To: gearhead design team
Subject: Kick-off, strain wave gear reducer for a robot joint

A builder of small industrial robot arms needs an enclosed strain wave gear reducer for one joint, supplied without its motor. Its joint castings and controllers already exist, so the unit must drop in. We expect 1,500 a year. This is an upper-middle product: the customer pays for accuracy and life, but compares our price with other suppliers.

**Performance**
- Reduction 101:1, with the output turning the same way as the motor.
- Output torque: 67 N m rated at 2,000 rpm input, 157 N m at every start and stop, 284 N m in a rare collision.
- Tilting moment from the arm: 258 N m, with no other bearing at the joint.
- Input speed up to 5,000 rpm in short moves.
- Lost motion at the output below 1 arcminute.
- Life 5,000 running hours.

**What it fits**
- Servo: 400 W, 1.27 N m, three times that for a few seconds. It has a 70 mm square frame, a 60 mm pilot 3 mm high, four M5 screws on an 85 mm circle, and a 17 mm shaft up to 30 mm long with a 5 x 5 key to DIN 6885. Brake and encoder are in the servo.
- Joint housing: 110 H7 bore, 15 mm deep, entered from the motor side. Its floor has twelve M4 threads on a 102 mm circle and a 94 mm opening for the output.
- Arm: 60 mm pilot bore and sixteen M4 screws on a 77 mm circle.

**Limits**
- At most 80 mm long, 130 mm across and 2.5 kg.
- Workshop air at 0 to 40 °C, with dust and coolant mist, in any mounting position. No grease may leak out or reach the motor.
- A fitter must be able to change the servo on site without opening the gear, and cure a leak toward the motor with only the servo off.

Processes and suppliers are open.

**Design reasoning**

**Which gear stands still**

The ratio and its direction settle the first choice. A strain wave gear has two more teeth on its rigid ring than on its flexible gear. With 200 and 202 teeth, a fixed flexible gear and a driven ring give 202/2 = 101:1 in the motor's direction. Taking the output from the flexible gear gives 100:1 reversed; 202 and 204 teeth would restore 101, but still reversed. So the flexspline is fixed to the housing and the circular spline turns with the arm.

The servo has torque to spare for losses. Without losses, 67 N m needs 67/101 = 0.66 N m, so 1.27 N m suffices down to 52 % efficiency; whether the gear stays above that, also at 0 °C, is to be measured. The 157 N m peaks need 1.55 N m before losses, against 3.8 N m for short periods.

The fixed flexspline can be a cup bolted through its floor, or a hat clamped by an outward rim. Inside a 61 mm sleeve the cup's screws would sit on a circle of about 43 mm. Holding 284 N m there by friction at 0.15 takes 284/0.0215/0.15 = 88 kN, or sixteen M4 screws at 5.6 kN, almost head to head. The floor would also push the input bearing out toward the motor. The hat's rim lies under the housing's own twelve screws on 102 mm, which hold 12 x 5.6 kN x 0.15 x 0.051 m = 514 N m. Its open middle lets the front bearing's boss reach into the sleeve, which helps keep the unit short. I take the hat.

**A wall that bends 4,000 times a minute**

The cam bends the sleeve twice a turn, so 5,000 hours at 2,000 rpm is 1.2 thousand million cycles. Nothing in the flexspline can be designed for a limited count.

The sleeve has a 61.3 mm bore and a 0.3 mm wall. At 284 N m its shear is 284,000/(2π x 30.8² x 0.3) = 159 MPa. Under the teeth 0.415 mm remains, and the 0.27 mm wave bends it with about 210,000 x 0.2075 x 3 x 0.27/30.9² = 37 MPa, before the tooth roots concentrate it. A thicker wall lowers the shear but raises the bending in proportion. The diaphragm thins to 0.26 mm, with 2 mm radii at the knee and at the rim. I estimate 150 MPa at the knee from the wave alone.

The material is 42CrMo4 tempered to 34 to 36 HRC. This is the one piece worth forging at 1,500 a year, because a hat-shaped forging runs the grain round the knee. The bore is finished before the wall is thinned, so the wall is never cut unsupported from both sides.

The teeth are hobbed with module 0.3, a standard size, and shifted outward to suit the 61.3 mm flexible bearing. They engage 0.46 mm deep on the cam's long axis and clear by 0.08 mm on the short axis. The bent sleeve flares, so the tips taper by 0.06 mm toward the mouth and 0.11 mm toward the knee. So far the band is straight-hobbed in one pass. Relieving the teeth along their length would share the load better, at the price of a harder cut.

The circular spline is ductile iron, whose graphite helps the steel teeth slide without scuffing. It is turned from cast hollow bar and broached straight through. Its gaps follow the path of the flexspline's teeth, with 0.003 mm of backlash: 0.003/31.5 rad, or just under 20 arcseconds.

**Between two screw circles**

The arm hangs on this unit alone. The arm's screws on 77 mm and the housing's on 102 mm leave only 8.25 mm of radius between thread and hole for a complete bearing. A pair of 85 x 110 x 13 mm angular contact bearings would fill the housing bore and leave no metal for the screws. So the case itself becomes a crossed roller bearing, with V tracks ground straight into an outer and an inner ring of 100Cr6.

It takes 44 rollers, 6 mm in diameter, on an 85 mm circle. The tilting moment puts about 780 N on the worst roller: 258/(11 x 0.0425) x √2. If it comes from a weight 100 mm out, the 2,580 N of side load adds about 330 N. Over 4.6 mm of contact that makes some 1,800 MPa, against the 4,000 MPa usually allowed for static roller contact.

The rollers must get in somehow. A split outer ring would put the preload at the mercy of the housing's screws. I keep both rings whole and load through a 9 mm radial hole, closed by a pinned plug. The plug's share of the track is ground slightly low, so that rollers pass it unloaded. The price is one or two idle rollers out of 44. It sits at 255 degrees, near the side, where the arm's weight presses little if the axis is level and the adapter's side hole faces sideways. In any other position, even double load on a neighbouring roller makes only 1,800 x √2, or about 2,550 MPa.

Both rings are turned from tube and drilled soft. Only the tracks and the inner ring's seal land are induction hardened, and then they are ground.

**Driving and centring the cam**

The cam is one piece with the hub. A floating cam on a cross coupling would forgive misalignment, but adds pieces. The solid hub runs in a 35 x 47 x 7 bearing in the adapter and a 30 x 42 x 7 bearing in the output cover, and the gears must be concentric with both. Three pilots therefore have only 0.01 mm of play each: adapter on outer ring, circular spline in inner ring, and cover on circular spline.

The hub is turned from tempered 42CrMo4. Its oval is contour milled, and the journals are ground last, true to it. Milling avoids a cam grinder at this volume, but each long axis must be gauged and the cams graded to their gear sets.

The adapter and cover are 6061-T6, turned from bar. Both put their bearing seat and pilot in one chucking. The cage retainer and shim are laser cut.

**Keeping grease in and the servo removable**

The motor shaft enters a keyed 17 mm bore, and two M5 set screws are reached through a 13 mm side hole, which a rubber plug then closes. The bore is blind, so the solid hub shuts off the grease. A bore right through could have its keyway broached, but would need a cap that can only be changed with the arm and output cover off. So the keyway is slotted, down to a groove at the foot of the bore, which takes longer. The input seal lies flush in the floor of the motor recess, so it comes out with only the servo off. At 5,000 rpm its lip runs at 9 m/s, hence fluororubber; the slow output seal is nitrile. Four O-rings close the rim and circular spline joints, and a fifth the pinned plug. There are no cables or hoses.

**Order of assembly**

The inner ring stands in the outer, the rollers go in, and the plug is pinned. Next come the output seal and the circular spline. The flexspline enters from the motor side, spread oval by an arbor, because when round its 63.36 mm tips will not pass the 62.98 mm bore. The adapter follows. The wave generator enters from the output side, where the sleeve's open end can bend. The input seal, a selected shim, the cover and the side hole's rubber plug finish the unit. Small screws hold it together until the customer's screws clamp it.

**Against the memo**

- Ratio and direction: met, 101:1, same way.
- Servo, housing and arm interfaces: met. Pilots and screw circles have the memo's sizes, the ring stands 18.5 mm out of the adapter for the 15 mm bore, and the hub takes the 30 mm shaft with 3 mm to spare. The 90 mm cover clears the 94 mm opening by 2 mm a side.
- Size: met, 69 mm long and 115 mm across, against 80 and 130. Mass: met, about 2.1 kg against 2.5.
- Tilting moment: met by calculation for static contact stress; the bearing's life under it is to be tested.
- 67 N m for 5,000 hours: to be tested. I estimate an alternating stress of 370 MPa at the tooth roots, against the 380 MPa that the unpeened steel endures, which leaves almost no margin. The flexible bearing's life has yet to be worked out.
- 157 N m at every start and stop: missed by my estimate, and the main risk. The same estimate gives 690 MPa, above what the steel endures, and a cracked flexspline would part a raised arm from its brake. Relief along the teeth is the first thing to try, though it may not be enough, so the roots must be peened too, and both worked out to leave a margin at 67 and 157 N m before the rig confirms it. The model below lacks this, and can't be released without it.
- 284 N m: the bolted faces hold 514 N m, or about 340 N m at a friction of 0.10, with the customer's M4 12.9 screws at 4.5 N m, on hardened washers and degreased faces. The teeth are not shown to hold: carried on in line, the root estimates reach about 1,140 MPa, above the steel's tensile strength of some 1,100. The relief must be worked out for this load too, before the teeth are tested.
- Lost motion: to be tested. The teeth account for 20 arcseconds as drawn; their tolerances and wind-up come on top.
- 5,000 rpm, heating and leakage, from 0 to 40 °C and in any mounting position: to be tested. At 9 m/s the input seal needs a track of about 55 HRC, so the hub's nose must first be induction hardened, which isn't in the model yet.
- Dust and coolant mist: not shown. The output seal's only lip faces the grease, and the servo joint has no gasket; a dust lip and a gasket must be added. The open side hole would also let mist into the motor recess, so its rubber plug must go back after each servo change.
- Servo change: met, with the arm lowered first, since the brake leaves with the servo. A prop can slip, so the instructions packed with each unit must have the fitter lower the arm until it hangs or rests and can't fall, for a new servo and a new input seal alike.
- Curing a leak toward the motor: met. Behind the motor bore the hub is solid, so only the input seal parts the grease from the motor, and it comes out with only the servo off.
- Price: not costed. The close pilots and graded cams are where the money goes.

Three weaknesses remain. The motor's M5 threads have at most 1 mm of aluminium outside them at the turned corners; the tightening torque this bears must be worked out before release. The centre is closed, so the robot's cables must pass outside. The gear can be driven backward, so a raised arm depends on the servo's brake.

design.py (build123d, millimetres) builds the pieces and their assembly, and ends with product, the parts list, where each made piece names the folder of its shop programs. Its other words: bodies: what moves as one, the first standing still; joins: how the copies of a body hold; joints: a tree, each at 0 in the pose drawn; flexible: thin and springy; couples: gears, screws, belts and cables; order: each copy with the way it comes from, and how far; show: about six seconds of the product at work; stands: false if it is held, hung or bolted down; mounted: what a wall, door or bench holds; part_of: the larger machine; yearly: how many are made in a year; spec: the ratings, loads, sizes and flows of such a product; turn: leaves its place by turning.

FILE: design.py
"""Enclosed strain wave gearhead, hat type, size 25, 101:1, with a servo adapter."""
from math import acos, cos, degrees, pi, radians, sin, sqrt, tan

from build123d import *


# Each piece has its axis on z, from motor to output. Angles run from the top (x) toward the side hole (y).
EDGE = 0.5  # chamfer on outer edges and lead-ins
BREAK = 0.3  # chamfer on thin walls
SLIP = 0.03  # play of a pilot in its H7 bore, taken off the shaft
CENTRING = 0.01  # play of the three pilots that centre the wave generator (lip, spigot, skirt): ground to suit their bores
TIGHT = 0.018  # mean interference of an m5 bearing seat
SEAL_GRIP = 0.25  # a rubber-cased seal is sold this much over its H8 bore (DIN 3760)
DRILL_POINT = 140
PITCH = {3: 0.5, 4: 0.7, 5: 0.8}
CLEARANCE = {3: 3.4, 4: 4.5}
COUNTERBORE = {3: (6, 3.3), 4: (8, 4.4)}

# Gear set: the flexspline has stub involutes; the gaps of the circular spline are what these sweep out
MODULE, SHIFT, PRESSURE_ANGLE = 0.3, 4.8, 14.5
THICKENING = 0.15  # the hob's teeth are ground this much thin, so that the teeth of both gears are equally stout
FLEX_TEETH, SPLINE_TEETH = 200, 202
RATIO = SPLINE_TEETH / (SPLINE_TEETH - FLEX_TEETH)  # flexspline fixed, circular spline out
WAVE = 0.9 * MODULE  # the cam's lift; the sleeve's mouth moves by 1.1 modules
ADDENDUM, DEDENDUM = 0.8 * MODULE, 1.25 * MODULE
FLEX_TIP_R, FLEX_ROOT_R = (MODULE * (FLEX_TEETH / 2 + SHIFT) + height for height in (ADDENDUM, -DEDENDUM))
MESH_DEPTH, TIP_CLEARANCE, BACKLASH = 0.46, 0.06, 0.003  # the backlash is just under 20 arcseconds
SPLINE_TIP_R = FLEX_TIP_R + WAVE - MESH_DEPTH
# On the cam's long axis a tooth bears with its whole flank, toward the mouth. Over these degrees from that axis the tip of its
# other half follows its mate's rounded head. Unloaded, over a third of the teeth lie within 0.01 of their mates.
HEAD_TURNS = (54, 61, 68)

# Fixed face: 12 x M4 on 102, located on the ring's 110 h7 (size 25 hat pattern)
MOUNT_CIRCLE, MOUNT_SCREW = 102, 4
MOUNT_ANGLES = [30 * k for k in range(12)]
CORNER_ANGLES = [45 + 90 * k for k in range(4)]
CASE_SCREW, CASE_SCREW_L, CASE_THREAD_L = 4, 12, 8
# The host's screws in the fixed face and the output face are M4 12.9, tightened to 4.5 N m (5.6 kN) on degreased faces.
# Hardened ISO 7089 washers go under their heads, and press the aluminium with 125 MPa. At a friction of 0.15 either
# face holds over 510 N m, and at 0.10 still 340, against the momentary 284.

# Motor face: the 70 mm servo frame with pilot 60 H7 and 4 x M5 on 85
MOTOR_PILOT, MOTOR_CIRCLE, MOTOR_SCREW, MOTOR_THREAD_L = 60, 85, 5, 10
# Motor bore: 17 H7, with the DIN 6885 keyway (JS9) of that shaft's 5 x 5 key, for a shaft up to 30 long
SHAFT_D, SHAFT_L, KEY_W, KEYWAY_DEPTH = 17, 30, 5, 2.3

# Output face: 16 x M4 on 77, pilot 60 h7 (size 25 hat pattern)
OUTPUT_CIRCLE, OUTPUT_SCREW, OUTPUT_THREAD_L = 77, 4, 7.5
OUTPUT_PILOT, OUTPUT_PILOT_H = 60, 3
OUTPUT_STEP = 360 / 16
OUTPUT_ANGLES = [OUTPUT_STEP * k for k in range(16)]
SPLINE_SCREW_ANGLES = [0.5 * OUTPUT_STEP + 90 * k for k in range(4)]
DOWEL_ANGLES = [1.5 * OUTPUT_STEP + 180 * k for k in range(2)]
COVER_SCREW_ANGLES = [2.5 * OUTPUT_STEP + 90 * k for k in range(4)]
KEEP_SCREW, SPLINE_SCREW_L, COVER_SCREW_L = 3, 12, 20
DOWEL_D, DOWEL_L, DOWEL_SUNK, DOWEL_SLIP_D = 3, 20, 6, 3.2  # the pins only clock; the clamped faces carry the torque

# Bearings and seals as bore, outside, width
FRONT_BEARING, REAR_BEARING, WAVE_BEARING = (35, 47, 7), (30, 42, 7), (45.2, 61.3, 9)
INPUT_SEAL, OUTPUT_SEAL = (35, 45, 7), (84, 94, 5)
SHIM = (39, 41.6, 0.5)  # picked at assembly from 0.2 to 0.8 thick, for 0.1 of end play at most
BALL_D, BALLS, RACE_T = 5.5, 23, 1.6
BALL_CIRCLE = (WAVE_BEARING[0] + WAVE_BEARING[1]) / 2
# O-rings as bore, cord; their grooves as width, depth
BRIM_ORING, BRIM_GROOVE = (92, 1.5), (2, 1.15)
SPLINE_ORING, SPLINE_GROOVE = (68, 1), (1.5, 0.8)
PLUG_ORING, PLUG_GROOVE_W = (7.5, 1), 1.3

# Adapter; origin on the flange's motor side
FLANGE_D, FLANGE_T = 115, 12
SQUARE, SQUARE_H, CORNER_D, WITNESS_H = 73, 18, 92, 0.3
RECESS_DEPTH, THREAD_CHAMFER = 16, 0.3
ACCESS_D, ACCESS_Z, ACCESS_ANGLE = 13, -8.6, 90
SIDE_PLUG_D, SIDE_PLUG_L, SIDE_PLUG_HEAD_D, SIDE_PLUG_HEAD_T = ACCESS_D + 0.3, 6, 16, 2  # keeps mist out of the motor recess
PLATE_T, BRIM_RELIEF, BOSS_D, SHOULDER_T, SHOULDER_BORE = 7, 1, 55, 2, 43
FLOOR_Z = RECESS_DEPTH - SQUARE_H
SHOULDER_Z = FLOOR_Z + INPUT_SEAL[2]  # the seal lies flush in the recess, and is changed with only the motor off
FRONT_BEARING_Z = SHOULDER_Z + SHOULDER_T
BOSS_Z = FRONT_BEARING_Z + FRONT_BEARING[2]

# Flexspline; origin on the rim's motor side
FLEX_L, FLEX_BORE, FLEX_WALL = 32.5, WAVE_BEARING[1], 0.3
RIM_BORE, RIM_T = 90, 3
# The diaphragm thins away from the knee and blends into the rim. The wave works the knee with 150 MPa and the root with 125
# (von Mises). Forged, at 35 HRC and fine turned, the steel endures 380 without peening: a safety of 2.2 at rated torque,
# 1.9 at peak and 1.6 at momentary.
KNEE_R, ROOT_R, DIAPHRAGM_T, THINNING_D = 2, 2, 0.26, (66.5, 70)
BAND_W, BAND_BLEND, MOUTH_CHAMFER = 11, 3, 0.15
BALL_Z = FLEX_L - BAND_W / 2  # the balls run under the middle of the teeth
FLARE = WAVE * (FLEX_L - BALL_Z) / (BALL_Z - RIM_T)  # the bent sleeve flares by this from there to its mouth, and the tips taper by as much
TIP_EASE = 0.11  # toward the knee the wave is lower, and the tips fall away to clear their mates

# Crossed roller bearing; each ring's origin on its motor side
RING_D, RING_W = 110, 20.5
RING_STEP_D, RING_STEP_L = 109.4, 1.2  # a narrow step leads the ring into the host's bore
DIAPHRAGM_GAP = 0.5  # inside the rim the outer ring stands back from the diaphragm, which moves by 0.1 at most
ROLLER_CIRCLE, ROLLER_D, ROLLER_L, ROLLERS = 85, 6, 5.8, 44
RING_BORE, TRACK_Z, TRACK_CASE = 86, 7, 0.8
TRACK_HALF = ROLLER_D / sqrt(2)  # half the diagonal of the square that the two V tracks enclose
TRACK_RELIEF_W = 1  # half-round relief and grease way at the foot of each V
INNER_D, INNER_BORE, INNER_W, INNER_SETBACK = OUTPUT_SEAL[0], 66, 20, 1
# The plug is pinned in before its end is ground, and stays with its ring. It lies to the side, where a load's weight
# presses least. Its O-ring passes the pin hole in the wider bore of the head
PLUG_D, PLUG_HEAD_D, PLUG_SHOULDER_X, PLUG_L, PLUG_ANGLE = 9, 11, 6, 11.7, 255
PLUG_PLAY, PLUG_GROOVE_X, PLUG_PIN_SUNK = 0.005, 4.95, 15
# Its share of the track is relief ground by a plunge of the track's wheel: flush at both sides, and set back between them,
# so that the rollers pass it unloaded and don't work its pin loose
WHEEL_D, PLUG_RELIEF = 50, 0.2
WHEEL_X = (ROLLER_CIRCLE - RING_BORE - WHEEL_D) / 2 + TRACK_HALF + PLUG_RELIEF
PEG_D, PEG_DEPTH, PEG_SPAN = 2, 2, 6  # a two-peg key holds and turns the plug; it is pushed out from the ring's bore
PIN_SOCKET_DEPTH = DOWEL_L - PLUG_PIN_SUNK - RIM_T + EDGE

# Circular spline; origin on the face that meets the inner ring
SPLINE_D, SPLINE_W, SPIGOT_D, SPIGOT_L, SPIGOT_GROOVE_Z = 85, 9.5, 69.5, 4, -1.75

# Output cover; origin on the face that meets the circular spline
COVER_D, COVER_T = 90, 7.5
SKIRT_L, COVER_SEAT_DEPTH, COVER_END_T = 9, 8, 2
DOWEL_SOCKET_DEPTH = DOWEL_L - DOWEL_SUNK - SPLINE_W + EDGE

# Stations along the axis, from the flange's motor side
FLEX_AT = PLATE_T
RING_AT = FLEX_AT + RIM_T
TRACK_AT = RING_AT + TRACK_Z
INNER_AT = RING_AT + INNER_SETBACK
SPLINE_AT = INNER_AT + INNER_W
COVER_AT = SPLINE_AT + SPLINE_W
OUTPUT_AT = COVER_AT + COVER_T
SHIM_AT = COVER_AT + COVER_SEAT_DEPTH - SHIM[2]
REAR_BEARING_AT = SHIM_AT - REAR_BEARING[2]
CAM_AT = FLEX_AT + BALL_Z - WAVE_BEARING[2] / 2
HUB_AT = -13

# Cam hub; origin on its nose, keyway and long axis of the cam toward x
KEY_ANGLE, BORE_CHAMFER, NOSE_CHAMFER = -50, 1.2, 0.8
# The bore is blind, so that no grease gets through the hub; the keyway's slotting tool runs out in a groove at its foot
BORE_L, RUNOUT_D, RUNOUT_W = SHAFT_L - (SQUARE_H + HUB_AT) + 3, 23.5, 4
NOSE_D = INPUT_SEAL[0] - 0.1  # seal track, h11: the front bearing slides over it
WAIST_D, COLLAR_D, COLLAR_W, ABUTMENT_D = 38, 47.5, 1, 33
UNDERCUT, UNDERCUT_W = 0.4, 1.5  # tool run-out at the shoulder of each bearing seat, on the diameter and along it
SET_SCREW, SET_SCREW_L, SET_SCREW_ANGLES = 5, 6, (0, 90)  # one on the key, one on the shaft
CLIP_T, CLIP_GROOVE_D, CLIP_GROOVE_W = 1.75, 36, 1.85  # DIN 471 for a 38 shaft
RETAINER_D, RETAINER_BORE, RETAINER_T, RETAINER_PLAY = 56, 38.3, 1, 0.15
CAM_R = (WAVE_BEARING[0] + TIGHT) / 2
CAM_FOOT_D = 2 * (CAM_R - WAVE) - UNDERCUT  # where the cam's lead-in begins, and the floor of its run-out
HUB_L = SHIM_AT - HUB_AT
NOSE_L = FRONT_BEARING_Z - EDGE - HUB_AT
WAIST_Z, CAM_Z, JOURNAL_Z = BOSS_Z - HUB_AT, CAM_AT - HUB_AT, REAR_BEARING_AT - HUB_AT
COLLAR_Z = CAM_Z + WAVE_BEARING[2]
CLIP_Z = CAM_Z - RETAINER_T - RETAINER_PLAY - CLIP_T
SET_SCREW_Z = ACCESS_Z - HUB_AT
KEYWAY_R = SHAFT_D / 2 + KEYWAY_DEPTH

AXIS_HEIGHT = FLANGE_D / 2
SPLINE_ANGLE = KEY_ANGLE / RATIO  # teeth and gaps line up on the long axis of the cam
ROLLER_ANGLES = [PLUG_ANGLE + 360 * k / ROLLERS for k in range(ROLLERS)]

BASE = (Align.CENTER, Align.CENTER, Align.MIN)


def polar(r, angle):
    return r * cos(radians(angle)), r * sin(radians(angle))


def on_circle(d, angles, z=0):
    return [(*polar(d / 2, a), z) for a in angles]


def chamfered(corners):
    """Points (diameter, z) of a closed half section; a corner's third number is its chamfer."""
    points = []
    for before, (d, z, *size), after in zip(corners[-1:] + corners, corners, corners[1:] + corners[:1]):
        if not size:
            points.append((d, z))
            continue
        for other in (before, after):
            way = Vector((other[0] - d) / 2, other[1] - z).normalized() * size[0]
            points.append((d + 2 * way.X, z + way.Y))
    return points


def half_section(corners):
    """The sketch that a turned piece is revolved from; a negative chamfer is a radius."""
    with BuildSketch(Plane.XZ) as section:
        with BuildLine():
            Polyline([(d / 2, z) for d, z in chamfered([c[:2] if c[2:] < (0,) else c for c in corners])], close=True)
        make_face()
        for d, z, size in (c for c in corners if len(c) > 2 and c[2] < 0):
            fillet(section.vertices().sort_by_distance((d / 2, z, 0))[0], -size)
    return section.sketch


def drilled(d, depth):
    """Corners at the foot of a hole drilled down from z = 0."""
    return [(d, -depth), (0, -depth - d / 2 / tan(radians(DRILL_POINT / 2)))]


def tap_drill(size, length):
    """Diameter and depth of the drilling under a blind thread."""
    return size - PITCH[size], length + 3 * PITCH[size]


def ream_drill(size, length):
    """Diameter and depth of the drilling under a blind reamed hole."""
    return size - 0.2, length + 1


def blind_hole(size, length, drill=None):
    """The room that a blind hole takes below z = 0: plain, or tapped or reamed in a deeper drilling."""
    foot = drilled(*drill(size, length)) if drill else drilled(size, length)
    step = [(size, -length), (foot[0][0], -length)] if drill else []
    with BuildPart() as hole:
        revolve(half_section([(0, 0), (size, 0), *step, *foot]), Axis.Z)
    return hole.part


def face_groove(oring, groove, z, way):
    """Section of an O-ring's groove, sunk from z up (1) or down (-1)."""
    mean, (width, depth) = sum(oring), groove
    return half_section([(mean - width, z), (mean + width, z), (mean + width, z + way * depth), (mean - width, z + way * depth)])


def track(land_d, z):
    """Points (radius, z) of a 90 degree V track in the land of that diameter: mouth, foot, floor of the relief, foot, mouth."""
    way = 1 if land_d > ROLLER_CIRCLE else -1
    floor, relief = ROLLER_CIRCLE / 2 + way * TRACK_HALF, TRACK_RELIEF_W / 2
    foot, mouth = floor - way * relief, abs(floor - land_d / 2)
    return [(land_d / 2, z - mouth), (foot, z - relief), (floor, z), (foot, z + relief), (land_d / 2, z + mouth)]


def track_section(land_d, z):
    near_mouth, near_foot, floor, far_foot, far_mouth = track(land_d, z)
    with BuildSketch(Plane.XZ) as section:
        with BuildLine():
            Polyline(far_foot, far_mouth, near_mouth, near_foot)
            ThreePointArc(near_foot, floor, far_foot)
        make_face()
    return section.sketch


def half_tooth(r):
    """Half the angle of a tooth of the flexspline; so short an involute is straight within 0.007."""
    hob = radians(PRESSURE_ANGLE)
    flank = acos(MODULE * FLEX_TEETH / 2 * cos(hob) / r)
    return degrees((pi / 2 + 2 * SHIFT * tan(hob) + THICKENING / MODULE) / FLEX_TEETH + tan(hob) - hob - tan(flank) + flank)


def flex_gap():
    """Outline of one gap of the flexspline, on x."""
    root, top = FLEX_ROOT_R, FLEX_TIP_R + TIP_CLEARANCE
    return [polar(r, side * (180 / FLEX_TEETH - half_tooth(r))) for side, r in ((-1, root), (-1, top), (1, top), (1, root))]


def tooth_path(r, turn, wave=WAVE):
    """Radius, and angle from the middle of its gap, of the point at r on a flexspline flank, that many degrees from the cam's long axis."""
    neutral, phase = (FLEX_BORE / 2 + FLEX_ROOT_R) / 2, radians(2 * turn)
    lift, slide, lean = wave * cos(phase), -wave / 2 * sin(phase), 1.5 * wave / neutral * sin(phase)
    across = r * radians(half_tooth(r))
    radius = r + lift - lean * across
    return radius, turn / RATIO + degrees((across + slide + lean * (r - neutral) + BACKLASH / 2) / radius)


def spline_flank(turns=HEAD_TURNS):
    """Radius and angle of the root of a flank of the circular spline, and of points on its head; it is straight between the two."""
    return [tooth_path(FLEX_TIP_R - FLARE + TIP_CLEARANCE, 0, WAVE + FLARE), *(tooth_path(FLEX_TIP_R, turn) for turn in turns)]


def make_adapter():
    relief_z = PLATE_T - BRIM_RELIEF
    with BuildPart() as adapter:
        with BuildSketch():
            Circle(CORNER_D / 2)
            Rectangle(SQUARE, SQUARE, mode=Mode.INTERSECT)
        extrude(amount=-SQUARE_H)
        chamfer(adapter.edges().group_by(Axis.Z)[0], EDGE)
        # flange, with the lip that centres brim and ring, and the bearing boss
        revolve(half_section([
            (0, -WITNESS_H), (CORNER_D, -WITNESS_H), (CORNER_D, 0), (FLANGE_D, 0, EDGE), (FLANGE_D, FLANGE_T, BREAK),
            (RING_D, FLANGE_T, BREAK), (RING_D, PLATE_T), (RIM_BORE, PLATE_T), (RIM_BORE, relief_z),
            (BOSS_D, relief_z), (BOSS_D, BOSS_Z, EDGE), (0, BOSS_Z)]), Axis.Z)
        # motor recess, seal seat and bearing seat
        revolve(half_section([
            (0, -SQUARE_H), (MOTOR_PILOT + 2 * EDGE, -SQUARE_H), (MOTOR_PILOT, EDGE - SQUARE_H), (MOTOR_PILOT, FLOOR_Z),
            (INPUT_SEAL[1], FLOOR_Z, EDGE), (INPUT_SEAL[1], SHOULDER_Z), (SHOULDER_BORE, SHOULDER_Z),
            (SHOULDER_BORE, FRONT_BEARING_Z, BREAK), (FRONT_BEARING[1], FRONT_BEARING_Z),
            (FRONT_BEARING[1], BOSS_Z - EDGE), (FRONT_BEARING[1] + 2 * EDGE, BOSS_Z), (0, BOSS_Z)]), Axis.Z, mode=Mode.SUBTRACT)
        revolve(face_groove(BRIM_ORING, BRIM_GROOVE, PLATE_T, -1), Axis.Z, mode=Mode.SUBTRACT)
        with Locations(on_circle(MOUNT_CIRCLE, MOUNT_ANGLES + CORNER_ANGLES)):
            Hole(CLEARANCE[MOUNT_SCREW] / 2)
        with Locations(on_circle(MOUNT_CIRCLE, CORNER_ANGLES)):
            Hole(COUNTERBORE[CASE_SCREW][0] / 2, COUNTERBORE[CASE_SCREW][1])
        with Locations(on_circle(MOTOR_CIRCLE, CORNER_ANGLES, -SQUARE_H)):
            add(blind_hole(MOTOR_SCREW, MOTOR_THREAD_L, tap_drill), rotation=(180, 0, 0), mode=Mode.SUBTRACT)
            Cone(MOTOR_SCREW / 2 + THREAD_CHAMFER, MOTOR_SCREW / 2, THREAD_CHAMFER, align=BASE, mode=Mode.SUBTRACT)
        with Locations(on_circle(MOUNT_CIRCLE, [PLUG_ANGLE], PLATE_T)):  # the plug's pin clocks the adapter
            add(blind_hole(DOWEL_SLIP_D, PIN_SOCKET_DEPTH), mode=Mode.SUBTRACT)
        with Locations(Pos(Z=ACCESS_Z) * Rot(Z=ACCESS_ANGLE) * Rot(Y=90)):  # a key reaches the hub's set screws here
            Cylinder(ACCESS_D / 2, SQUARE, align=BASE, mode=Mode.SUBTRACT)
    return adapter.part


def make_outer_ring():
    outside, seal_z, step_z = RING_D - CENTRING, RING_W - OUTPUT_SEAL[2], RING_W - RING_STEP_L
    shoulder, mouth = RING_BORE / 2 + PLUG_SHOULDER_X, RING_D / 2 - 2 * BREAK
    with BuildPart() as ring:
        revolve(half_section([
            (RING_STEP_D, RING_W, BREAK), (RING_STEP_D, step_z), (outside, step_z - BREAK), (outside, 0, BREAK),
            (RIM_BORE, 0), (RIM_BORE - 2 * DIAPHRAGM_GAP, DIAPHRAGM_GAP), (RING_BORE, DIAPHRAGM_GAP, BREAK),
            (RING_BORE, seal_z, BREAK), (OUTPUT_SEAL[1], seal_z), (OUTPUT_SEAL[1], RING_W, BREAK)]), Axis.Z)
        revolve(track_section(RING_BORE - EDGE, TRACK_Z), Axis.Z, mode=Mode.SUBTRACT)
        revolve(face_groove(BRIM_ORING, BRIM_GROOVE, 0, 1), Axis.Z, mode=Mode.SUBTRACT)
        with Locations(on_circle(MOUNT_CIRCLE, MOUNT_ANGLES)):
            Hole(CLEARANCE[MOUNT_SCREW] / 2)
        with Locations(on_circle(MOUNT_CIRCLE, CORNER_ANGLES)):
            add(blind_hole(CASE_SCREW, CASE_THREAD_L, tap_drill), rotation=(180, 0, 0), mode=Mode.SUBTRACT)
        with BuildPart(mode=Mode.PRIVATE) as loading_hole:  # the rollers go in here
            revolve(half_section([
                (0, 0), (PLUG_D, 0), (PLUG_D, shoulder, BREAK), (PLUG_HEAD_D, shoulder), (PLUG_HEAD_D, mouth),
                (PLUG_HEAD_D + 2, mouth + 1), (0, mouth + 1)]), Axis.Z)
        with Locations(Pos(Z=TRACK_Z) * Rot(Z=PLUG_ANGLE) * Rot(Y=90)):
            add(loading_hole.part, mode=Mode.SUBTRACT)
        with Locations(on_circle(MOUNT_CIRCLE, [PLUG_ANGLE])):
            add(blind_hole(DOWEL_D, PLUG_PIN_SUNK, ream_drill), rotation=(180, 0, 0), mode=Mode.SUBTRACT)
    return ring.part


def make_loading_plug():
    # Lies along x from the ring's bore; its inner end carries its share of the track
    nose, head = PLUG_D - PLUG_PLAY, PLUG_HEAD_D - PLUG_PLAY
    near, far = PLUG_GROOVE_X - PLUG_GROOVE_W / 2, PLUG_GROOVE_X + PLUG_GROOVE_W / 2
    with BuildPart() as plug:
        revolve(Rot(Y=90) * half_section([
            (0, 0), (nose, 0, BREAK), (nose, near), (PLUG_ORING[0], near), (PLUG_ORING[0], far), (nose, far),
            (nose, PLUG_SHOULDER_X), (head, PLUG_SHOULDER_X, BREAK), (head, PLUG_L, BREAK), (0, PLUG_L)]), Axis.X)
        revolve(Pos(X=PLUG_RELIEF - RING_BORE / 2) * track_section(RING_BORE - EDGE, 0), Axis(Pos(X=WHEEL_X)), mode=Mode.SUBTRACT)
        with Locations(((MOUNT_CIRCLE - RING_BORE) / 2, 0)):
            Hole(DOWEL_D / 2)
        with Locations([(PLUG_L, side * PEG_SPAN / 2) for side in (-1, 1)]):
            add(blind_hole(PEG_D, PEG_DEPTH), rotation=(0, 90, 0), mode=Mode.SUBTRACT)
    return plug.part


def make_inner_ring():
    seat_z = INNER_W - SPIGOT_L - EDGE
    with BuildPart() as ring:
        revolve(half_section([
            (INNER_BORE, 0, EDGE), (INNER_D, 0, BREAK), (INNER_D, INNER_W, EDGE),
            (SPIGOT_D, INNER_W, EDGE), (SPIGOT_D, seat_z), (INNER_BORE, seat_z)]), Axis.Z)
        revolve(track_section(INNER_D + EDGE, TRACK_AT - INNER_AT), Axis.Z, mode=Mode.SUBTRACT)
        with Locations(on_circle(OUTPUT_CIRCLE, OUTPUT_ANGLES, INNER_W)):
            add(blind_hole(OUTPUT_SCREW, OUTPUT_THREAD_L, tap_drill), mode=Mode.SUBTRACT)
        with Locations(on_circle(OUTPUT_CIRCLE, SPLINE_SCREW_ANGLES + COVER_SCREW_ANGLES, INNER_W)):
            add(blind_hole(KEEP_SCREW, OUTPUT_THREAD_L, tap_drill), mode=Mode.SUBTRACT)
        with Locations(on_circle(OUTPUT_CIRCLE, DOWEL_ANGLES, INNER_W)):
            add(blind_hole(DOWEL_D, DOWEL_SUNK, ream_drill), mode=Mode.SUBTRACT)
    return ring.part


def make_flexspline():
    # The wave generator holds it oval: out by WAVE into full mesh at two zones, and between them in by WAVE,
    # clear of the other teeth. It is drawn round, as it is cut
    sleeve_d, tip_d, band_z = FLEX_BORE + 2 * FLEX_WALL, 2 * FLEX_TIP_R, FLEX_L - BAND_W
    knee_z, diaphragm_z = RIM_T - FLEX_WALL, RIM_T - DIAPHRAGM_T
    with BuildPart() as flex:
        revolve(half_section([
            (RIM_BORE, 0, BREAK), (RING_D - SLIP, 0, EDGE), (RING_D - SLIP, RIM_T), (sleeve_d, RIM_T, -KNEE_R), (sleeve_d, band_z - BAND_BLEND),
            (tip_d - 2 * TIP_EASE, band_z), (tip_d, BALL_Z), (tip_d - 2 * FLARE, FLEX_L), (FLEX_BORE, FLEX_L, MOUTH_CHAMFER),
            (FLEX_BORE, knee_z, -KNEE_R - FLEX_WALL), (THINNING_D[0], knee_z), (THINNING_D[1], diaphragm_z), (RIM_BORE, diaphragm_z, -ROOT_R)]), Axis.Z)
        with Locations(on_circle(MOUNT_CIRCLE, MOUNT_ANGLES + CORNER_ANGLES)):
            Hole(CLEARANCE[MOUNT_SCREW] / 2)
        with Locations(on_circle(MOUNT_CIRCLE, [PLUG_ANGLE])):
            Hole(DOWEL_SLIP_D / 2)
        with BuildSketch(Plane.XY.offset(FLEX_L)):
            with PolarLocations(0, FLEX_TEETH, start_angle=180 / FLEX_TEETH):
                Polygon(flex_gap(), align=None)
        extrude(amount=BAND_W + BAND_BLEND, dir=(0, 0, -1), mode=Mode.SUBTRACT)
    return flex.part


def make_circular_spline():
    bore, spigot, outside = 2 * SPLINE_TIP_R, SPIGOT_D - CENTRING, SPLINE_D - CENTRING
    near, far = SPIGOT_GROOVE_Z - SPLINE_GROOVE[0] / 2, SPIGOT_GROOVE_Z + SPLINE_GROOVE[0] / 2
    with BuildPart() as spline:
        revolve(half_section([
            (bore, -SPIGOT_L, BREAK), (spigot, -SPIGOT_L, BREAK), (spigot, near), (SPLINE_ORING[0], near), (SPLINE_ORING[0], far), (spigot, far),
            (spigot, 0), (outside, 0, BREAK), (outside, SPLINE_W, EDGE), (bore, SPLINE_W, BREAK)]), Axis.Z)
        with Locations(on_circle(OUTPUT_CIRCLE, OUTPUT_ANGLES)):
            Hole(CLEARANCE[OUTPUT_SCREW] / 2)
        with Locations(on_circle(OUTPUT_CIRCLE, SPLINE_SCREW_ANGLES, SPLINE_W)):
            CounterBoreHole(CLEARANCE[KEEP_SCREW] / 2, COUNTERBORE[KEEP_SCREW][0] / 2, COUNTERBORE[KEEP_SCREW][1])
        with Locations(on_circle(OUTPUT_CIRCLE, COVER_SCREW_ANGLES)):
            Hole(CLEARANCE[KEEP_SCREW] / 2)
        with Locations(on_circle(OUTPUT_CIRCLE, DOWEL_ANGLES)):
            Hole(DOWEL_SLIP_D / 2)
        with BuildSketch(mode=Mode.PRIVATE) as gap:
            with BuildLine():
                left, right = ([polar(r, side * angle) for r, angle in spline_flank()] for side in (-1, 1))
                ThreePointArc(left[1:])
                Polyline(left[1], left[0], right[0], right[1])
                ThreePointArc(right[1:])
                Line(right[-1], left[-1])
            make_face()
        with BuildSketch(Plane.XY.offset(-SPIGOT_L)):
            with PolarLocations(0, SPLINE_TEETH):
                add(gap.sketch)
        extrude(amount=SPIGOT_L + SPLINE_W, mode=Mode.SUBTRACT)
    return spline.part


def make_cam_hub():
    front, rear, collar_end = FRONT_BEARING[0] + TIGHT, REAR_BEARING[0] + TIGHT, COLLAR_Z + COLLAR_W
    foot = BORE_L + RUNOUT_W
    point = foot + SHAFT_D / 2 / tan(radians(DRILL_POINT / 2))
    with BuildPart() as hub:
        revolve(half_section([
            (SHAFT_D, 0, BORE_CHAMFER), (NOSE_D, 0, NOSE_CHAMFER), (NOSE_D, NOSE_L), (front, NOSE_L + EDGE),
            (front, WAIST_Z - UNDERCUT_W), (front - UNDERCUT, WAIST_Z - UNDERCUT_W), (front - UNDERCUT, WAIST_Z), (WAIST_D, WAIST_Z, BREAK),
            (WAIST_D, CLIP_Z), (CLIP_GROOVE_D, CLIP_Z), (CLIP_GROOVE_D, CLIP_Z + CLIP_GROOVE_W), (WAIST_D, CLIP_Z + CLIP_GROOVE_W),
            (WAIST_D, CAM_Z), (CAM_FOOT_D, CAM_Z), (CAM_FOOT_D, COLLAR_Z), (COLLAR_D, COLLAR_Z), (COLLAR_D, collar_end), (ABUTMENT_D, collar_end), (ABUTMENT_D, JOURNAL_Z),
            (rear - UNDERCUT, JOURNAL_Z), (rear - UNDERCUT, JOURNAL_Z + UNDERCUT_W), (rear, JOURNAL_Z + UNDERCUT_W),
            (rear, HUB_L, EDGE), (0, HUB_L), (0, point), (SHAFT_D, foot), (RUNOUT_D, foot), (RUNOUT_D, BORE_L), (SHAFT_D, BORE_L)]), Axis.Z)
        with BuildSketch(Plane.XY.offset(CAM_Z)):
            Ellipse(CAM_R + WAVE, CAM_R - WAVE)
            Circle(CLIP_GROOVE_D / 2, mode=Mode.SUBTRACT)
        extrude(amount=WAVE_BEARING[2] - UNDERCUT_W)
        revolve(half_section([(CAM_FOOT_D, CAM_Z), (CAM_FOOT_D + 2, CAM_Z), (CAM_FOOT_D + 2, CAM_Z + 1)]), Axis.Z, mode=Mode.SUBTRACT)
        Box(KEYWAY_R, KEY_W, BORE_L, align=(Align.MIN, Align.CENTER, Align.MIN), mode=Mode.SUBTRACT)
        with Locations([Pos(Z=SET_SCREW_Z) * Rot(Z=a) * Rot(Y=90) for a in SET_SCREW_ANGLES]):
            Cylinder(SET_SCREW / 2, NOSE_D, align=BASE, mode=Mode.SUBTRACT)
    return hub.part


def make_washer(bore, outside, thickness):
    with BuildPart() as washer:
        with BuildSketch():
            Circle(outside / 2)
            Circle(bore / 2, mode=Mode.SUBTRACT)
        extrude(amount=thickness)
    return washer.part


def make_cage_retainer():
    return make_washer(RETAINER_BORE, RETAINER_D, RETAINER_T)


def make_shim():
    return make_washer(*SHIM)


def make_output_cover():
    end, pilot = COVER_T + OUTPUT_PILOT_H, OUTPUT_PILOT - SLIP
    with BuildPart() as cover:
        revolve(half_section([
            (0, end), (pilot, end, EDGE), (pilot, COVER_T), (COVER_D, COVER_T, EDGE), (COVER_D, -SKIRT_L, BREAK),
            (SPLINE_D, -SKIRT_L, BREAK), (SPLINE_D, 0), (REAR_BEARING[1], 0, EDGE), (REAR_BEARING[1], COVER_SEAT_DEPTH),
            (SHIM[0], COVER_SEAT_DEPTH), (SHIM[0], end - COVER_END_T), (0, end - COVER_END_T)]), Axis.Z)
        revolve(face_groove(SPLINE_ORING, SPLINE_GROOVE, 0, 1), Axis.Z, mode=Mode.SUBTRACT)
        with Locations(on_circle(OUTPUT_CIRCLE, OUTPUT_ANGLES)):
            Hole(CLEARANCE[OUTPUT_SCREW] / 2)
        with Locations(on_circle(OUTPUT_CIRCLE, COVER_SCREW_ANGLES, COVER_T)):
            CounterBoreHole(CLEARANCE[KEEP_SCREW] / 2, COUNTERBORE[KEEP_SCREW][0] / 2, COUNTERBORE[KEEP_SCREW][1])
        with Locations(on_circle(OUTPUT_CIRCLE, DOWEL_ANGLES)):
            add(blind_hole(DOWEL_SLIP_D, DOWEL_SOCKET_DEPTH), rotation=(180, 0, 0), mode=Mode.SUBTRACT)
    return cover.part


# Bought parts


def make_pin(d, length):
    with BuildPart() as pin:
        Cylinder(d / 2, length, align=BASE)
        chamfer(pin.edges().filter_by(GeomType.CIRCLE), BREAK)
    return pin.part


def make_ball():
    with BuildPart() as ball:
        Sphere(BALL_D / 2)
    return ball.part


def make_cap_screw(size, length):
    head_d, key = {3: (5.5, 2.5), 4: (7, 3)}[size]
    with BuildPart() as screw:
        revolve(half_section([(0, -length), (size, -length, 0.12 * size), (size, 0), (head_d, 0), (head_d, size, 0.1 * size), (0, size)]), Axis.Z)
        with BuildSketch(Plane.XY.offset(size)):
            RegularPolygon(key / 2, 6, major_radius=False)
        extrude(amount=-0.55 * size, mode=Mode.SUBTRACT)
    return screw.part


def make_set_screw():
    key, socket_depth, point = 2.5, 3, 0.6
    with BuildPart() as screw:
        revolve(half_section([(0, -SET_SCREW_L), (SET_SCREW, -SET_SCREW_L, point), (SET_SCREW, 0), (0, 0)]), Axis.Z)
        with BuildSketch():
            RegularPolygon(key / 2, 6, major_radius=False)
        extrude(amount=-socket_depth, mode=Mode.SUBTRACT)
    return screw.part


def make_bearing_ring(bore, outside, width, outer):
    """One ring of a shielded ball bearing; the outer one takes in the balls and the recessed shields."""
    inner_land, outer_land = bore + 0.3 * (outside - bore), outside - 0.3 * (outside - bore)
    corners = [(bore, 0, BREAK), (inner_land, 0), (inner_land, width), (bore, width, BREAK)]
    if outer:
        corners = [(outside, 0, BREAK), (outside, width, BREAK), (outer_land, width), (outer_land, width - BREAK),
                   (inner_land + 0.1, width - BREAK), (inner_land + 0.1, BREAK), (outer_land, BREAK), (outer_land, 0)]
    with BuildPart() as ring:
        revolve(half_section(corners), Axis.Z)
    return ring.part


def oval(d):
    """Factors that bend a ring of that diameter to the cam's lift."""
    return 1 + 2 * WAVE / d, 1 - 2 * WAVE / d, 1


def ball_centres():
    wide, narrow, _ = oval(BALL_CIRCLE)
    return [(x * wide, y * narrow, z) for x, y, z in on_circle(BALL_CIRCLE, [360 * k / BALLS for k in range(BALLS)], WAVE_BEARING[2] / 2)]


def make_wave_race(seat_d):
    """A race of the flexible bearing. The inner one is oval, as the cam holds it."""
    # The wave runs through the outer one, which is drawn round like the flexspline that it lines
    land_d, width = seat_d + (2 * RACE_T if seat_d < BALL_CIRCLE else -2 * RACE_T), WAVE_BEARING[2]
    with BuildPart() as race:
        revolve(half_section([(seat_d, 0, BREAK), (land_d, 0), (land_d, width), (seat_d, width, BREAK)]), Axis.Z)
        with Locations((0, 0, width / 2)):
            Torus(BALL_CIRCLE / 2, BALL_D / 2 + SLIP, mode=Mode.SUBTRACT)
        if seat_d < BALL_CIRCLE:
            scale(by=oval(seat_d))
    return race.part


def make_wave_cage():
    """A crown cage, its back toward the retainer."""
    wall, height, pocket = 2, 5.8, BALL_D + 0.2
    with BuildPart() as cage:
        with BuildSketch(Plane.XY.offset(BREAK)):
            for d, mode in ((BALL_CIRCLE + wall, Mode.ADD), (BALL_CIRCLE - wall, Mode.SUBTRACT)):
                Ellipse(d / 2 + WAVE, d / 2 - WAVE, mode=mode)
        extrude(amount=height)
        with Locations([Plane((x, y, z), z_dir=(x, y, 0)) for x, y, z in ball_centres()]):
            Cylinder(pocket / 2, 2 * wall, mode=Mode.SUBTRACT)
    return cage.part


def make_lip_seal(bore, outside, width):
    """Back on z = 0, open toward the grease; case and lip have their free sizes."""
    lip_z, case_d, lip_d = 0.75 * width, outside + SEAL_GRIP, bore - 0.5
    with BuildPart() as seal:
        revolve(half_section([
            (bore + 1.5, 0), (case_d, 0, BREAK), (case_d, width, EDGE), (outside - 2.4, width), (outside - 2.4, 1.2), (bore + 3.5, 1.2),
            (bore + 2.6, lip_z - 1), (bore + 3.4, lip_z + 0.8), (bore + 1.2, lip_z + 0.8), (lip_d, lip_z), (bore + 1.5, 1.2)]), Axis.Z)
        with Locations((0, 0, lip_z - 0.2)):  # garter spring
            Torus(bore / 2 + 1.8, 0.6)
    return seal.part


def make_side_plug():
    """Underside of the head on z = 0; the shank has its free size."""
    with BuildPart() as plug:
        revolve(half_section([
            (0, -SIDE_PLUG_L), (SIDE_PLUG_D, -SIDE_PLUG_L, BREAK), (SIDE_PLUG_D, 0), (SIDE_PLUG_HEAD_D, 0),
            (SIDE_PLUG_HEAD_D, SIDE_PLUG_HEAD_T, EDGE), (0, SIDE_PLUG_HEAD_T)]), Axis.Z)
    return plug.part


def make_oring(bore, cord):
    with BuildPart() as ring:
        Torus((bore + cord) / 2, cord / 2)
    return ring.part


def make_circlip():
    back, lug, eye, gap = 4.2, 5.8, 2.5, 2
    r = CLIP_GROOVE_D / 2
    with BuildPart() as clip:
        with BuildSketch():
            with Locations((-back / 4, 0)):
                Circle(r + 0.75 * back)
            with Locations(on_circle(2 * r + lug, (-10, 10))):
                Circle(lug / 2 + 0.1)
                Circle(eye / 2, mode=Mode.SUBTRACT)
            Circle(r, mode=Mode.SUBTRACT)
            Rectangle(2 * r, gap, align=(Align.MIN, Align.CENTER), mode=Mode.SUBTRACT)
        extrude(amount=CLIP_T)
    return clip.part


def at(station, angle=0, r=0):
    """A place in the product, whose axis lies along x."""
    return Location(Plane((station, 0, AXIS_HEIGHT), x_dir=(0, 0, 1), z_dir=(1, 0, 0))) * Rot(Z=angle) * Pos(X=r)


def outward(angle):
    up, toward_viewer = polar(1, angle)
    return [0, -toward_viewer, up]


def copies(name, count):
    return [f"{name}-{k + 1}" for k in range(count)]

if __name__ == "__main__":
    roller, ball, set_screw, dowel = make_pin(ROLLER_D, ROLLER_L), make_ball(), make_set_screw(), make_pin(DOWEL_D, DOWEL_L)
    brim_oring, spline_oring = make_oring(*BRIM_ORING), make_oring(*SPLINE_ORING)
    case_screw = make_cap_screw(CASE_SCREW, CASE_SCREW_L)
    spline_screw, cover_screw = make_cap_screw(KEEP_SCREW, SPLINE_SCREW_L), make_cap_screw(KEEP_SCREW, COVER_SCREW_L)
    cam, turned_round = at(CAM_AT, KEY_ANGLE), Rot(X=180)
    assembly = Compound(children=[
        at(0) * make_adapter(),  # Adapter-1
        at(RING_AT) * make_outer_ring(),  # Outer ring-1
        at(TRACK_AT, PLUG_ANGLE, RING_BORE / 2) * make_loading_plug(),  # Loading plug-1
        at(FLEX_AT) * make_flexspline(),  # Flexspline-1
        at(INNER_AT, SPLINE_ANGLE) * make_inner_ring(),  # Inner ring-1
        at(SPLINE_AT, SPLINE_ANGLE) * make_circular_spline(),  # Circular spline-1
        at(COVER_AT, SPLINE_ANGLE) * make_output_cover(),  # Output cover-1
        at(HUB_AT, KEY_ANGLE) * make_cam_hub(),  # Cam hub-1
        at(CAM_AT - RETAINER_T) * make_cage_retainer(),  # Cage retainer-1
        cam * make_wave_race(WAVE_BEARING[0]),  # Wave bearing inner race-1
        cam * make_wave_race(WAVE_BEARING[1]),  # Wave bearing outer race-1
        cam * make_wave_cage(),  # Wave bearing cage-1
        *[cam * Pos(centre) * ball for centre in ball_centres()],  # Wave bearing ball
        at(HUB_AT + CLIP_Z, KEY_ANGLE) * make_circlip(),  # Circlip-1
        at(FRONT_BEARING_Z) * make_bearing_ring(*FRONT_BEARING, outer=False),  # Front bearing inner ring-1
        at(FRONT_BEARING_Z) * make_bearing_ring(*FRONT_BEARING, outer=True),  # Front bearing outer ring-1
        at(REAR_BEARING_AT) * make_bearing_ring(*REAR_BEARING, outer=False),  # Rear bearing inner ring-1
        at(REAR_BEARING_AT) * make_bearing_ring(*REAR_BEARING, outer=True),  # Rear bearing outer ring-1
        at(SHIM_AT) * make_shim(),  # Shim-1
        at(ACCESS_Z, ACCESS_ANGLE, SQUARE / 2) * Rot(Y=90) * make_side_plug(),  # Side plug-1
        *[at(TRACK_AT, a, ROLLER_CIRCLE / 2) * Rot(Y=45 * (-1) ** k) * Pos(Z=-ROLLER_L / 2) * roller for k, a in enumerate(ROLLER_ANGLES)],  # Roller
        at(FLOOR_Z) * make_lip_seal(*INPUT_SEAL),  # Input seal-1
        at(RING_AT + RING_W) * turned_round * make_lip_seal(*OUTPUT_SEAL),  # Output seal-1
        *[at(z) * brim_oring for z in (RING_AT + BRIM_GROOVE[1] / 2, FLEX_AT - BRIM_GROOVE[1] / 2)],  # Brim O-ring
        *[at(z) * spline_oring for z in (SPLINE_AT + SPIGOT_GROOVE_Z, COVER_AT + SPLINE_GROOVE[1] / 2)],  # Spline O-ring
        at(TRACK_AT, PLUG_ANGLE, RING_BORE / 2 + PLUG_GROOVE_X) * Rot(Y=90) * make_oring(*PLUG_ORING),  # Plug O-ring-1
        at(RING_AT + PLUG_PIN_SUNK - DOWEL_L, PLUG_ANGLE, MOUNT_CIRCLE / 2) * dowel,  # Plug pin-1
        *[at(SPLINE_AT - DOWEL_SUNK, SPLINE_ANGLE + a, OUTPUT_CIRCLE / 2) * dowel for a in DOWEL_ANGLES],  # Dowel
        *[at(COUNTERBORE[CASE_SCREW][1], a, MOUNT_CIRCLE / 2) * turned_round * case_screw for a in CORNER_ANGLES],  # Case screw
        *[at(COVER_AT - COUNTERBORE[KEEP_SCREW][1], SPLINE_ANGLE + a, OUTPUT_CIRCLE / 2) * spline_screw for a in SPLINE_SCREW_ANGLES],  # Spline screw
        *[at(OUTPUT_AT - COUNTERBORE[KEEP_SCREW][1], SPLINE_ANGLE + a, OUTPUT_CIRCLE / 2) * cover_screw for a in COVER_SCREW_ANGLES],  # Cover screw
        *[at(ACCESS_Z, KEY_ANGLE + a, tip + SET_SCREW_L) * Rot(Y=90) * set_screw for a, tip in zip(SET_SCREW_ANGLES, (KEYWAY_R, SHAFT_D / 2))],  # Set screw
    ])

MOTOR_SIDE, OUTPUT_SIDE, CENTRE = [-1, 0, 0], [1, 0, 0], [TRACK_AT, 0, AXIS_HEIGHT]
RATED_TORQUE, PEAK_TORQUE, MOMENTARY_TORQUE, TILTING_MOMENT = 67, 157, 284, 258  # N m
SERVO_TORQUE = 1.27  # N m, 400 W at 3000 rpm, within what the 70 mm frame gives
LOAD_ARM = 100
FLEXIBLE_BEARING = "flexible ball bearing 45.2 x 61.3 x 9"
WAVE_BEARING_INSIDE = ["Wave bearing inner race-1", "Wave bearing cage-1", *copies("Wave bearing ball", BALLS)]

product = {
    "name": "Strain wave gearhead, size 25, 101:1",
    "yearly": 1500,
    "pieces": {
        "Adapter": {"folder": "adapter", "material": "aluminium 6061-T6", "finish": "anodised aluminium"},
        "Outer ring": {"folder": "outer_ring", "material": "bearing steel 100Cr6", "finish": "blackened steel"},
        "Loading plug": {"folder": "loading_plug", "material": "bearing steel 100Cr6", "finish": "blackened steel"},
        "Inner ring": {"folder": "inner_ring", "material": "bearing steel 100Cr6", "finish": "steel"},
        "Flexspline": {"folder": "flexspline", "material": "alloy steel 42CrMo4", "finish": "steel", "flexible": True},
        # pearlitic EN-GJS-700-2, 225 to 305 HB: its graphite lets the harder steel teeth slide on it without scuffing
        "Circular spline": {"folder": "circular_spline", "material": "ductile iron", "finish": "steel"},
        "Cam hub": {"folder": "cam_hub", "material": "alloy steel 42CrMo4", "finish": "steel"},
        "Cage retainer": {"folder": "cage_retainer", "material": "steel DC01", "finish": "steel"},
        "Shim": {"folder": "shim", "material": "spring steel", "finish": "steel"},
        "Output cover": {"folder": "output_cover", "material": "aluminium 6061-T6", "finish": "anodised aluminium"},
        "Wave bearing inner race": {"bought": FLEXIBLE_BEARING, "material": "bearing steel 100Cr6", "finish": "steel", "grams": 16},
        "Wave bearing outer race": {"bought": FLEXIBLE_BEARING, "material": "bearing steel 100Cr6", "finish": "steel", "grams": 20},
        "Wave bearing cage": {"bought": FLEXIBLE_BEARING, "material": "PA6", "finish": "#d9c9a0 plastic", "grams": 1},
        "Wave bearing ball": {"bought": FLEXIBLE_BEARING, "material": "bearing steel 100Cr6", "finish": "chrome", "grams": 0.7},
        "Circlip": {"bought": "circlip DIN 471 38 x 1.75", "material": "spring steel", "finish": "blackened steel", "flexible": True},
        "Front bearing inner ring": {"bought": "ball bearing 6807-2Z C3, 35 x 47 x 7", "material": "bearing steel 100Cr6", "finish": "steel", "grams": 10},
        "Front bearing outer ring": {"bought": "ball bearing 6807-2Z C3, 35 x 47 x 7", "material": "bearing steel 100Cr6", "finish": "steel", "grams": 19},
        "Rear bearing inner ring": {"bought": "ball bearing 6806-2Z C3, 30 x 42 x 7", "material": "bearing steel 100Cr6", "finish": "steel", "grams": 9},
        "Rear bearing outer ring": {"bought": "ball bearing 6806-2Z C3, 30 x 42 x 7", "material": "bearing steel 100Cr6", "finish": "steel", "grams": 16},
        # rollers are sorted in steps of 0.002 for a light preload
        "Roller": {"bought": "cylindrical bearing roller 6 x 5.8, 62 HRC", "material": "bearing steel 100Cr6", "finish": "chrome"},
        "Input seal": {"bought": "rotary shaft lip seal 35 x 45 x 7", "material": "rubber FKM", "finish": "black rubber", "grams": 8},  # 10 m/s at 5600 rpm
        "Output seal": {"bought": "rotary shaft lip seal 84 x 94 x 5", "material": "rubber NBR", "finish": "black rubber", "grams": 12},
        "Side plug": {"bought": "rubber push-in plug for a 13 hole, 6 long, head 16 x 2", "material": "rubber NBR", "finish": "black rubber"},
        "Plug O-ring": {"bought": "ORING 7.5x1", "material": "rubber NBR"},
        "Brim O-ring": {"bought": "ORING 92x1.5", "material": "rubber NBR"},
        "Spline O-ring": {"bought": "ORING 68x1", "material": "rubber NBR"},
        "Plug pin": {"bought": f"ISO2338 {DOWEL_D}x{DOWEL_L}"},
        "Dowel": {"bought": f"ISO2338 {DOWEL_D}x{DOWEL_L}"},
        # these only keep the unit together until the host's screws go in; they take thread locker, and 2.8 N m (M4) or 1.4 (M3)
        "Case screw": {"bought": f"ISO4762 M{CASE_SCREW}x{CASE_SCREW_L}", "finish": "blackened steel"},
        "Spline screw": {"bought": f"ISO4762 M{KEEP_SCREW}x{SPLINE_SCREW_L}", "finish": "blackened steel"},
        "Cover screw": {"bought": f"ISO4762 M{KEEP_SCREW}x{COVER_SCREW_L}", "finish": "blackened steel"},
        "Set screw": {"bought": f"ISO4026 M{SET_SCREW}x{SET_SCREW_L}", "finish": "blackened steel"},
    },
    "bodies": {
        "housing": ["Adapter-1", "Flexspline-1", "Wave bearing outer race-1"],
        "wave generator": ["Cam hub-1", "Cage retainer-1", "Circlip-1", "Front bearing inner ring-1", "Rear bearing inner ring-1",
                           *copies("Set screw", 2), *WAVE_BEARING_INSIDE],
        "output": ["Inner ring-1", "Circular spline-1", "Output cover-1", "Rear bearing outer ring-1", "Shim-1",
                   *copies("Spline O-ring", 2), *copies("Dowel", 2), *copies("Spline screw", 4), *copies("Cover screw", 4)],
    },
    "joins": [
        ["Wave bearing inner race-1", "Cam hub-1", "press"],
        ["Front bearing inner ring-1", "Cam hub-1", "press"],
        ["Rear bearing inner ring-1", "Cam hub-1", "press"],
        ["Side plug-1", "Adapter-1", "press"],
        ["Input seal-1", "Adapter-1", "press"],
        ["Output seal-1", "Outer ring-1", "press"],
        # the pins are only a light drive fit, m6 in H7; blind holes shut them in at both ends
        ["Plug pin-1", "Outer ring-1", "press"],
        *[[pin, "Inner ring-1", "press"] for pin in copies("Dowel", 2)],
    ],
    "joints": [
        {"name": "input", "type": "hinge", "on": "housing", "moves": "wave generator", "at": CENTRE, "axis": OUTPUT_SIDE},
        {"name": "output", "type": "hinge", "on": "housing", "moves": "output", "at": CENTRE, "axis": OUTPUT_SIDE},
    ],
    # Motor key > cam hub > flexible bearing > wave in the fixed flexspline > two teeth a turn on the circular spline > output face.
    # Motor, brake, encoder and their cables belong to the servo, which is sold apart. The case takes 35 g of grease
    "couples": [{"follows": "output", "drive": "input", "ratio": 1 / RATIO, "between": ["Circular spline-1", "Flexspline-1"]}],
    "order": [
        {"put": ["Outer ring-1"]},
        {"put": ["Inner ring-1"], "from": OUTPUT_SIDE, "travel": 30},
        # a ram pushes each roller down the loading hole from a tube, which is turned half round between one and the next
        *[{"put": [f"Roller-{k + 1}"], "turn": {"at": CENTRE, "axis": OUTPUT_SIDE, "angle": PLUG_ANGLE - ROLLER_ANGLES[k]},
           "from": outward(PLUG_ANGLE), "travel": 25} for k in range(ROLLERS - 1, 0, -1)],
        {"put": ["Roller-1"], "from": outward(PLUG_ANGLE), "travel": 25},
        {"group": "plug", "steps": [
            {"put": ["Loading plug-1"]},
            {"put": ["Plug O-ring-1"], "from": outward(PLUG_ANGLE + 180), "travel": 12}]},
        {"put": ["@plug"], "from": outward(PLUG_ANGLE), "travel": 35},
        {"put": ["Plug pin-1"], "from": MOTOR_SIDE, "travel": 25},
        {"put": ["Output seal-1", *copies("Dowel", 2)], "from": OUTPUT_SIDE, "travel": 25},
        {"group": "circular spline", "steps": [
            {"put": ["Circular spline-1"]},
            {"put": ["Spline O-ring-1"], "from": MOTOR_SIDE, "travel": 15}]},
        {"put": ["@circular spline"], "from": OUTPUT_SIDE, "travel": 50},
        {"put": copies("Spline screw", 4), "from": OUTPUT_SIDE, "travel": 70},
        {"put": ["Brim O-ring-1"], "from": MOTOR_SIDE, "travel": 20},
        {"put": ["Flexspline-1"], "from": MOTOR_SIDE, "travel": 45},  # an arbor spreads it oval as its teeth enter
        {"group": "adapter", "steps": [
            {"put": ["Adapter-1"]},
            {"put": ["Brim O-ring-2"], "from": OUTPUT_SIDE, "travel": 25}]},
        {"put": ["@adapter"], "from": MOTOR_SIDE, "travel": 75},
        {"put": copies("Case screw", 4), "from": MOTOR_SIDE, "travel": 115},
        {"group": "wave generator", "steps": [
            {"put": ["Cam hub-1"]},
            {"put": ["Wave bearing outer race-1", *WAVE_BEARING_INSIDE], "from": MOTOR_SIDE, "travel": 60},
            {"put": ["Cage retainer-1"], "from": MOTOR_SIDE, "travel": 50},
            {"put": ["Circlip-1"], "from": MOTOR_SIDE, "travel": 50},
            {"put": ["Front bearing inner ring-1", "Front bearing outer ring-1"], "from": MOTOR_SIDE, "travel": 40},
            {"put": ["Rear bearing inner ring-1", "Rear bearing outer ring-1"], "from": OUTPUT_SIDE, "travel": 20},
            *[{"put": [screw], "from": outward(KEY_ANGLE + a), "travel": 30} for screw, a in zip(copies("Set screw", 2), SET_SCREW_ANGLES)]]},
        {"put": ["@wave generator"], "from": OUTPUT_SIDE, "travel": 140},  # from the toothed end, where the sleeve can bend
        {"put": ["Input seal-1"], "from": MOTOR_SIDE, "travel": 110},  # over a sleeve that covers the set screws' holes
        {"group": "cover", "steps": [
            {"put": ["Output cover-1"]},
            {"put": ["Shim-1", "Spline O-ring-2"], "from": MOTOR_SIDE, "travel": 25}]},
        {"put": ["@cover"], "from": OUTPUT_SIDE, "travel": 180},
        {"put": copies("Cover screw", 4), "from": OUTPUT_SIDE, "travel": 215},
        {"put": ["Side plug-1"], "from": outward(ACCESS_ANGLE), "travel": 35},  # comes out again while the servo is fitted
    ],
    "show": [
        {"move": {"input": 720}, "seconds": 2},
        {"move": {"input": 180 * RATIO}, "seconds": 4, "steady": True},
    ],
    "stands": False,
    "mounted": ["Outer ring-1"],  # the host locates on the ring; its twelve screws clamp adapter, brim and ring
    "part_of": "robot joint",
    "spec": {
        "size": [SQUARE_H + OUTPUT_AT + OUTPUT_PILOT_H, FLANGE_D, FLANGE_D],
        "grams": 2100,
        "mates": [["Adapter-1", f"PCD {MOTOR_CIRCLE}"], ["Outer ring-1", f"PCD {MOUNT_CIRCLE}"], ["Output cover-1", f"PCD {OUTPUT_CIRCLE}"]],
        "work": [{"drive": "input", "by": "motor", "out": "output", "travel": 360 / RATIO, "newtons": 1000 * RATED_TORQUE, "rated": 1000 * SERVO_TORQUE}],
        "loads": [*[{"joint": "output", "newton_metres": torque} for torque in (PEAK_TORQUE, MOMENTARY_TORQUE)],
                  {"on": "Inner ring-1", "newtons": 1000 * TILTING_MOMENT / LOAD_ARM, "way": [0, 0, -1], "at": [TRACK_AT + LOAD_ARM, 0, AXIS_HEIGHT]}],
    },
}
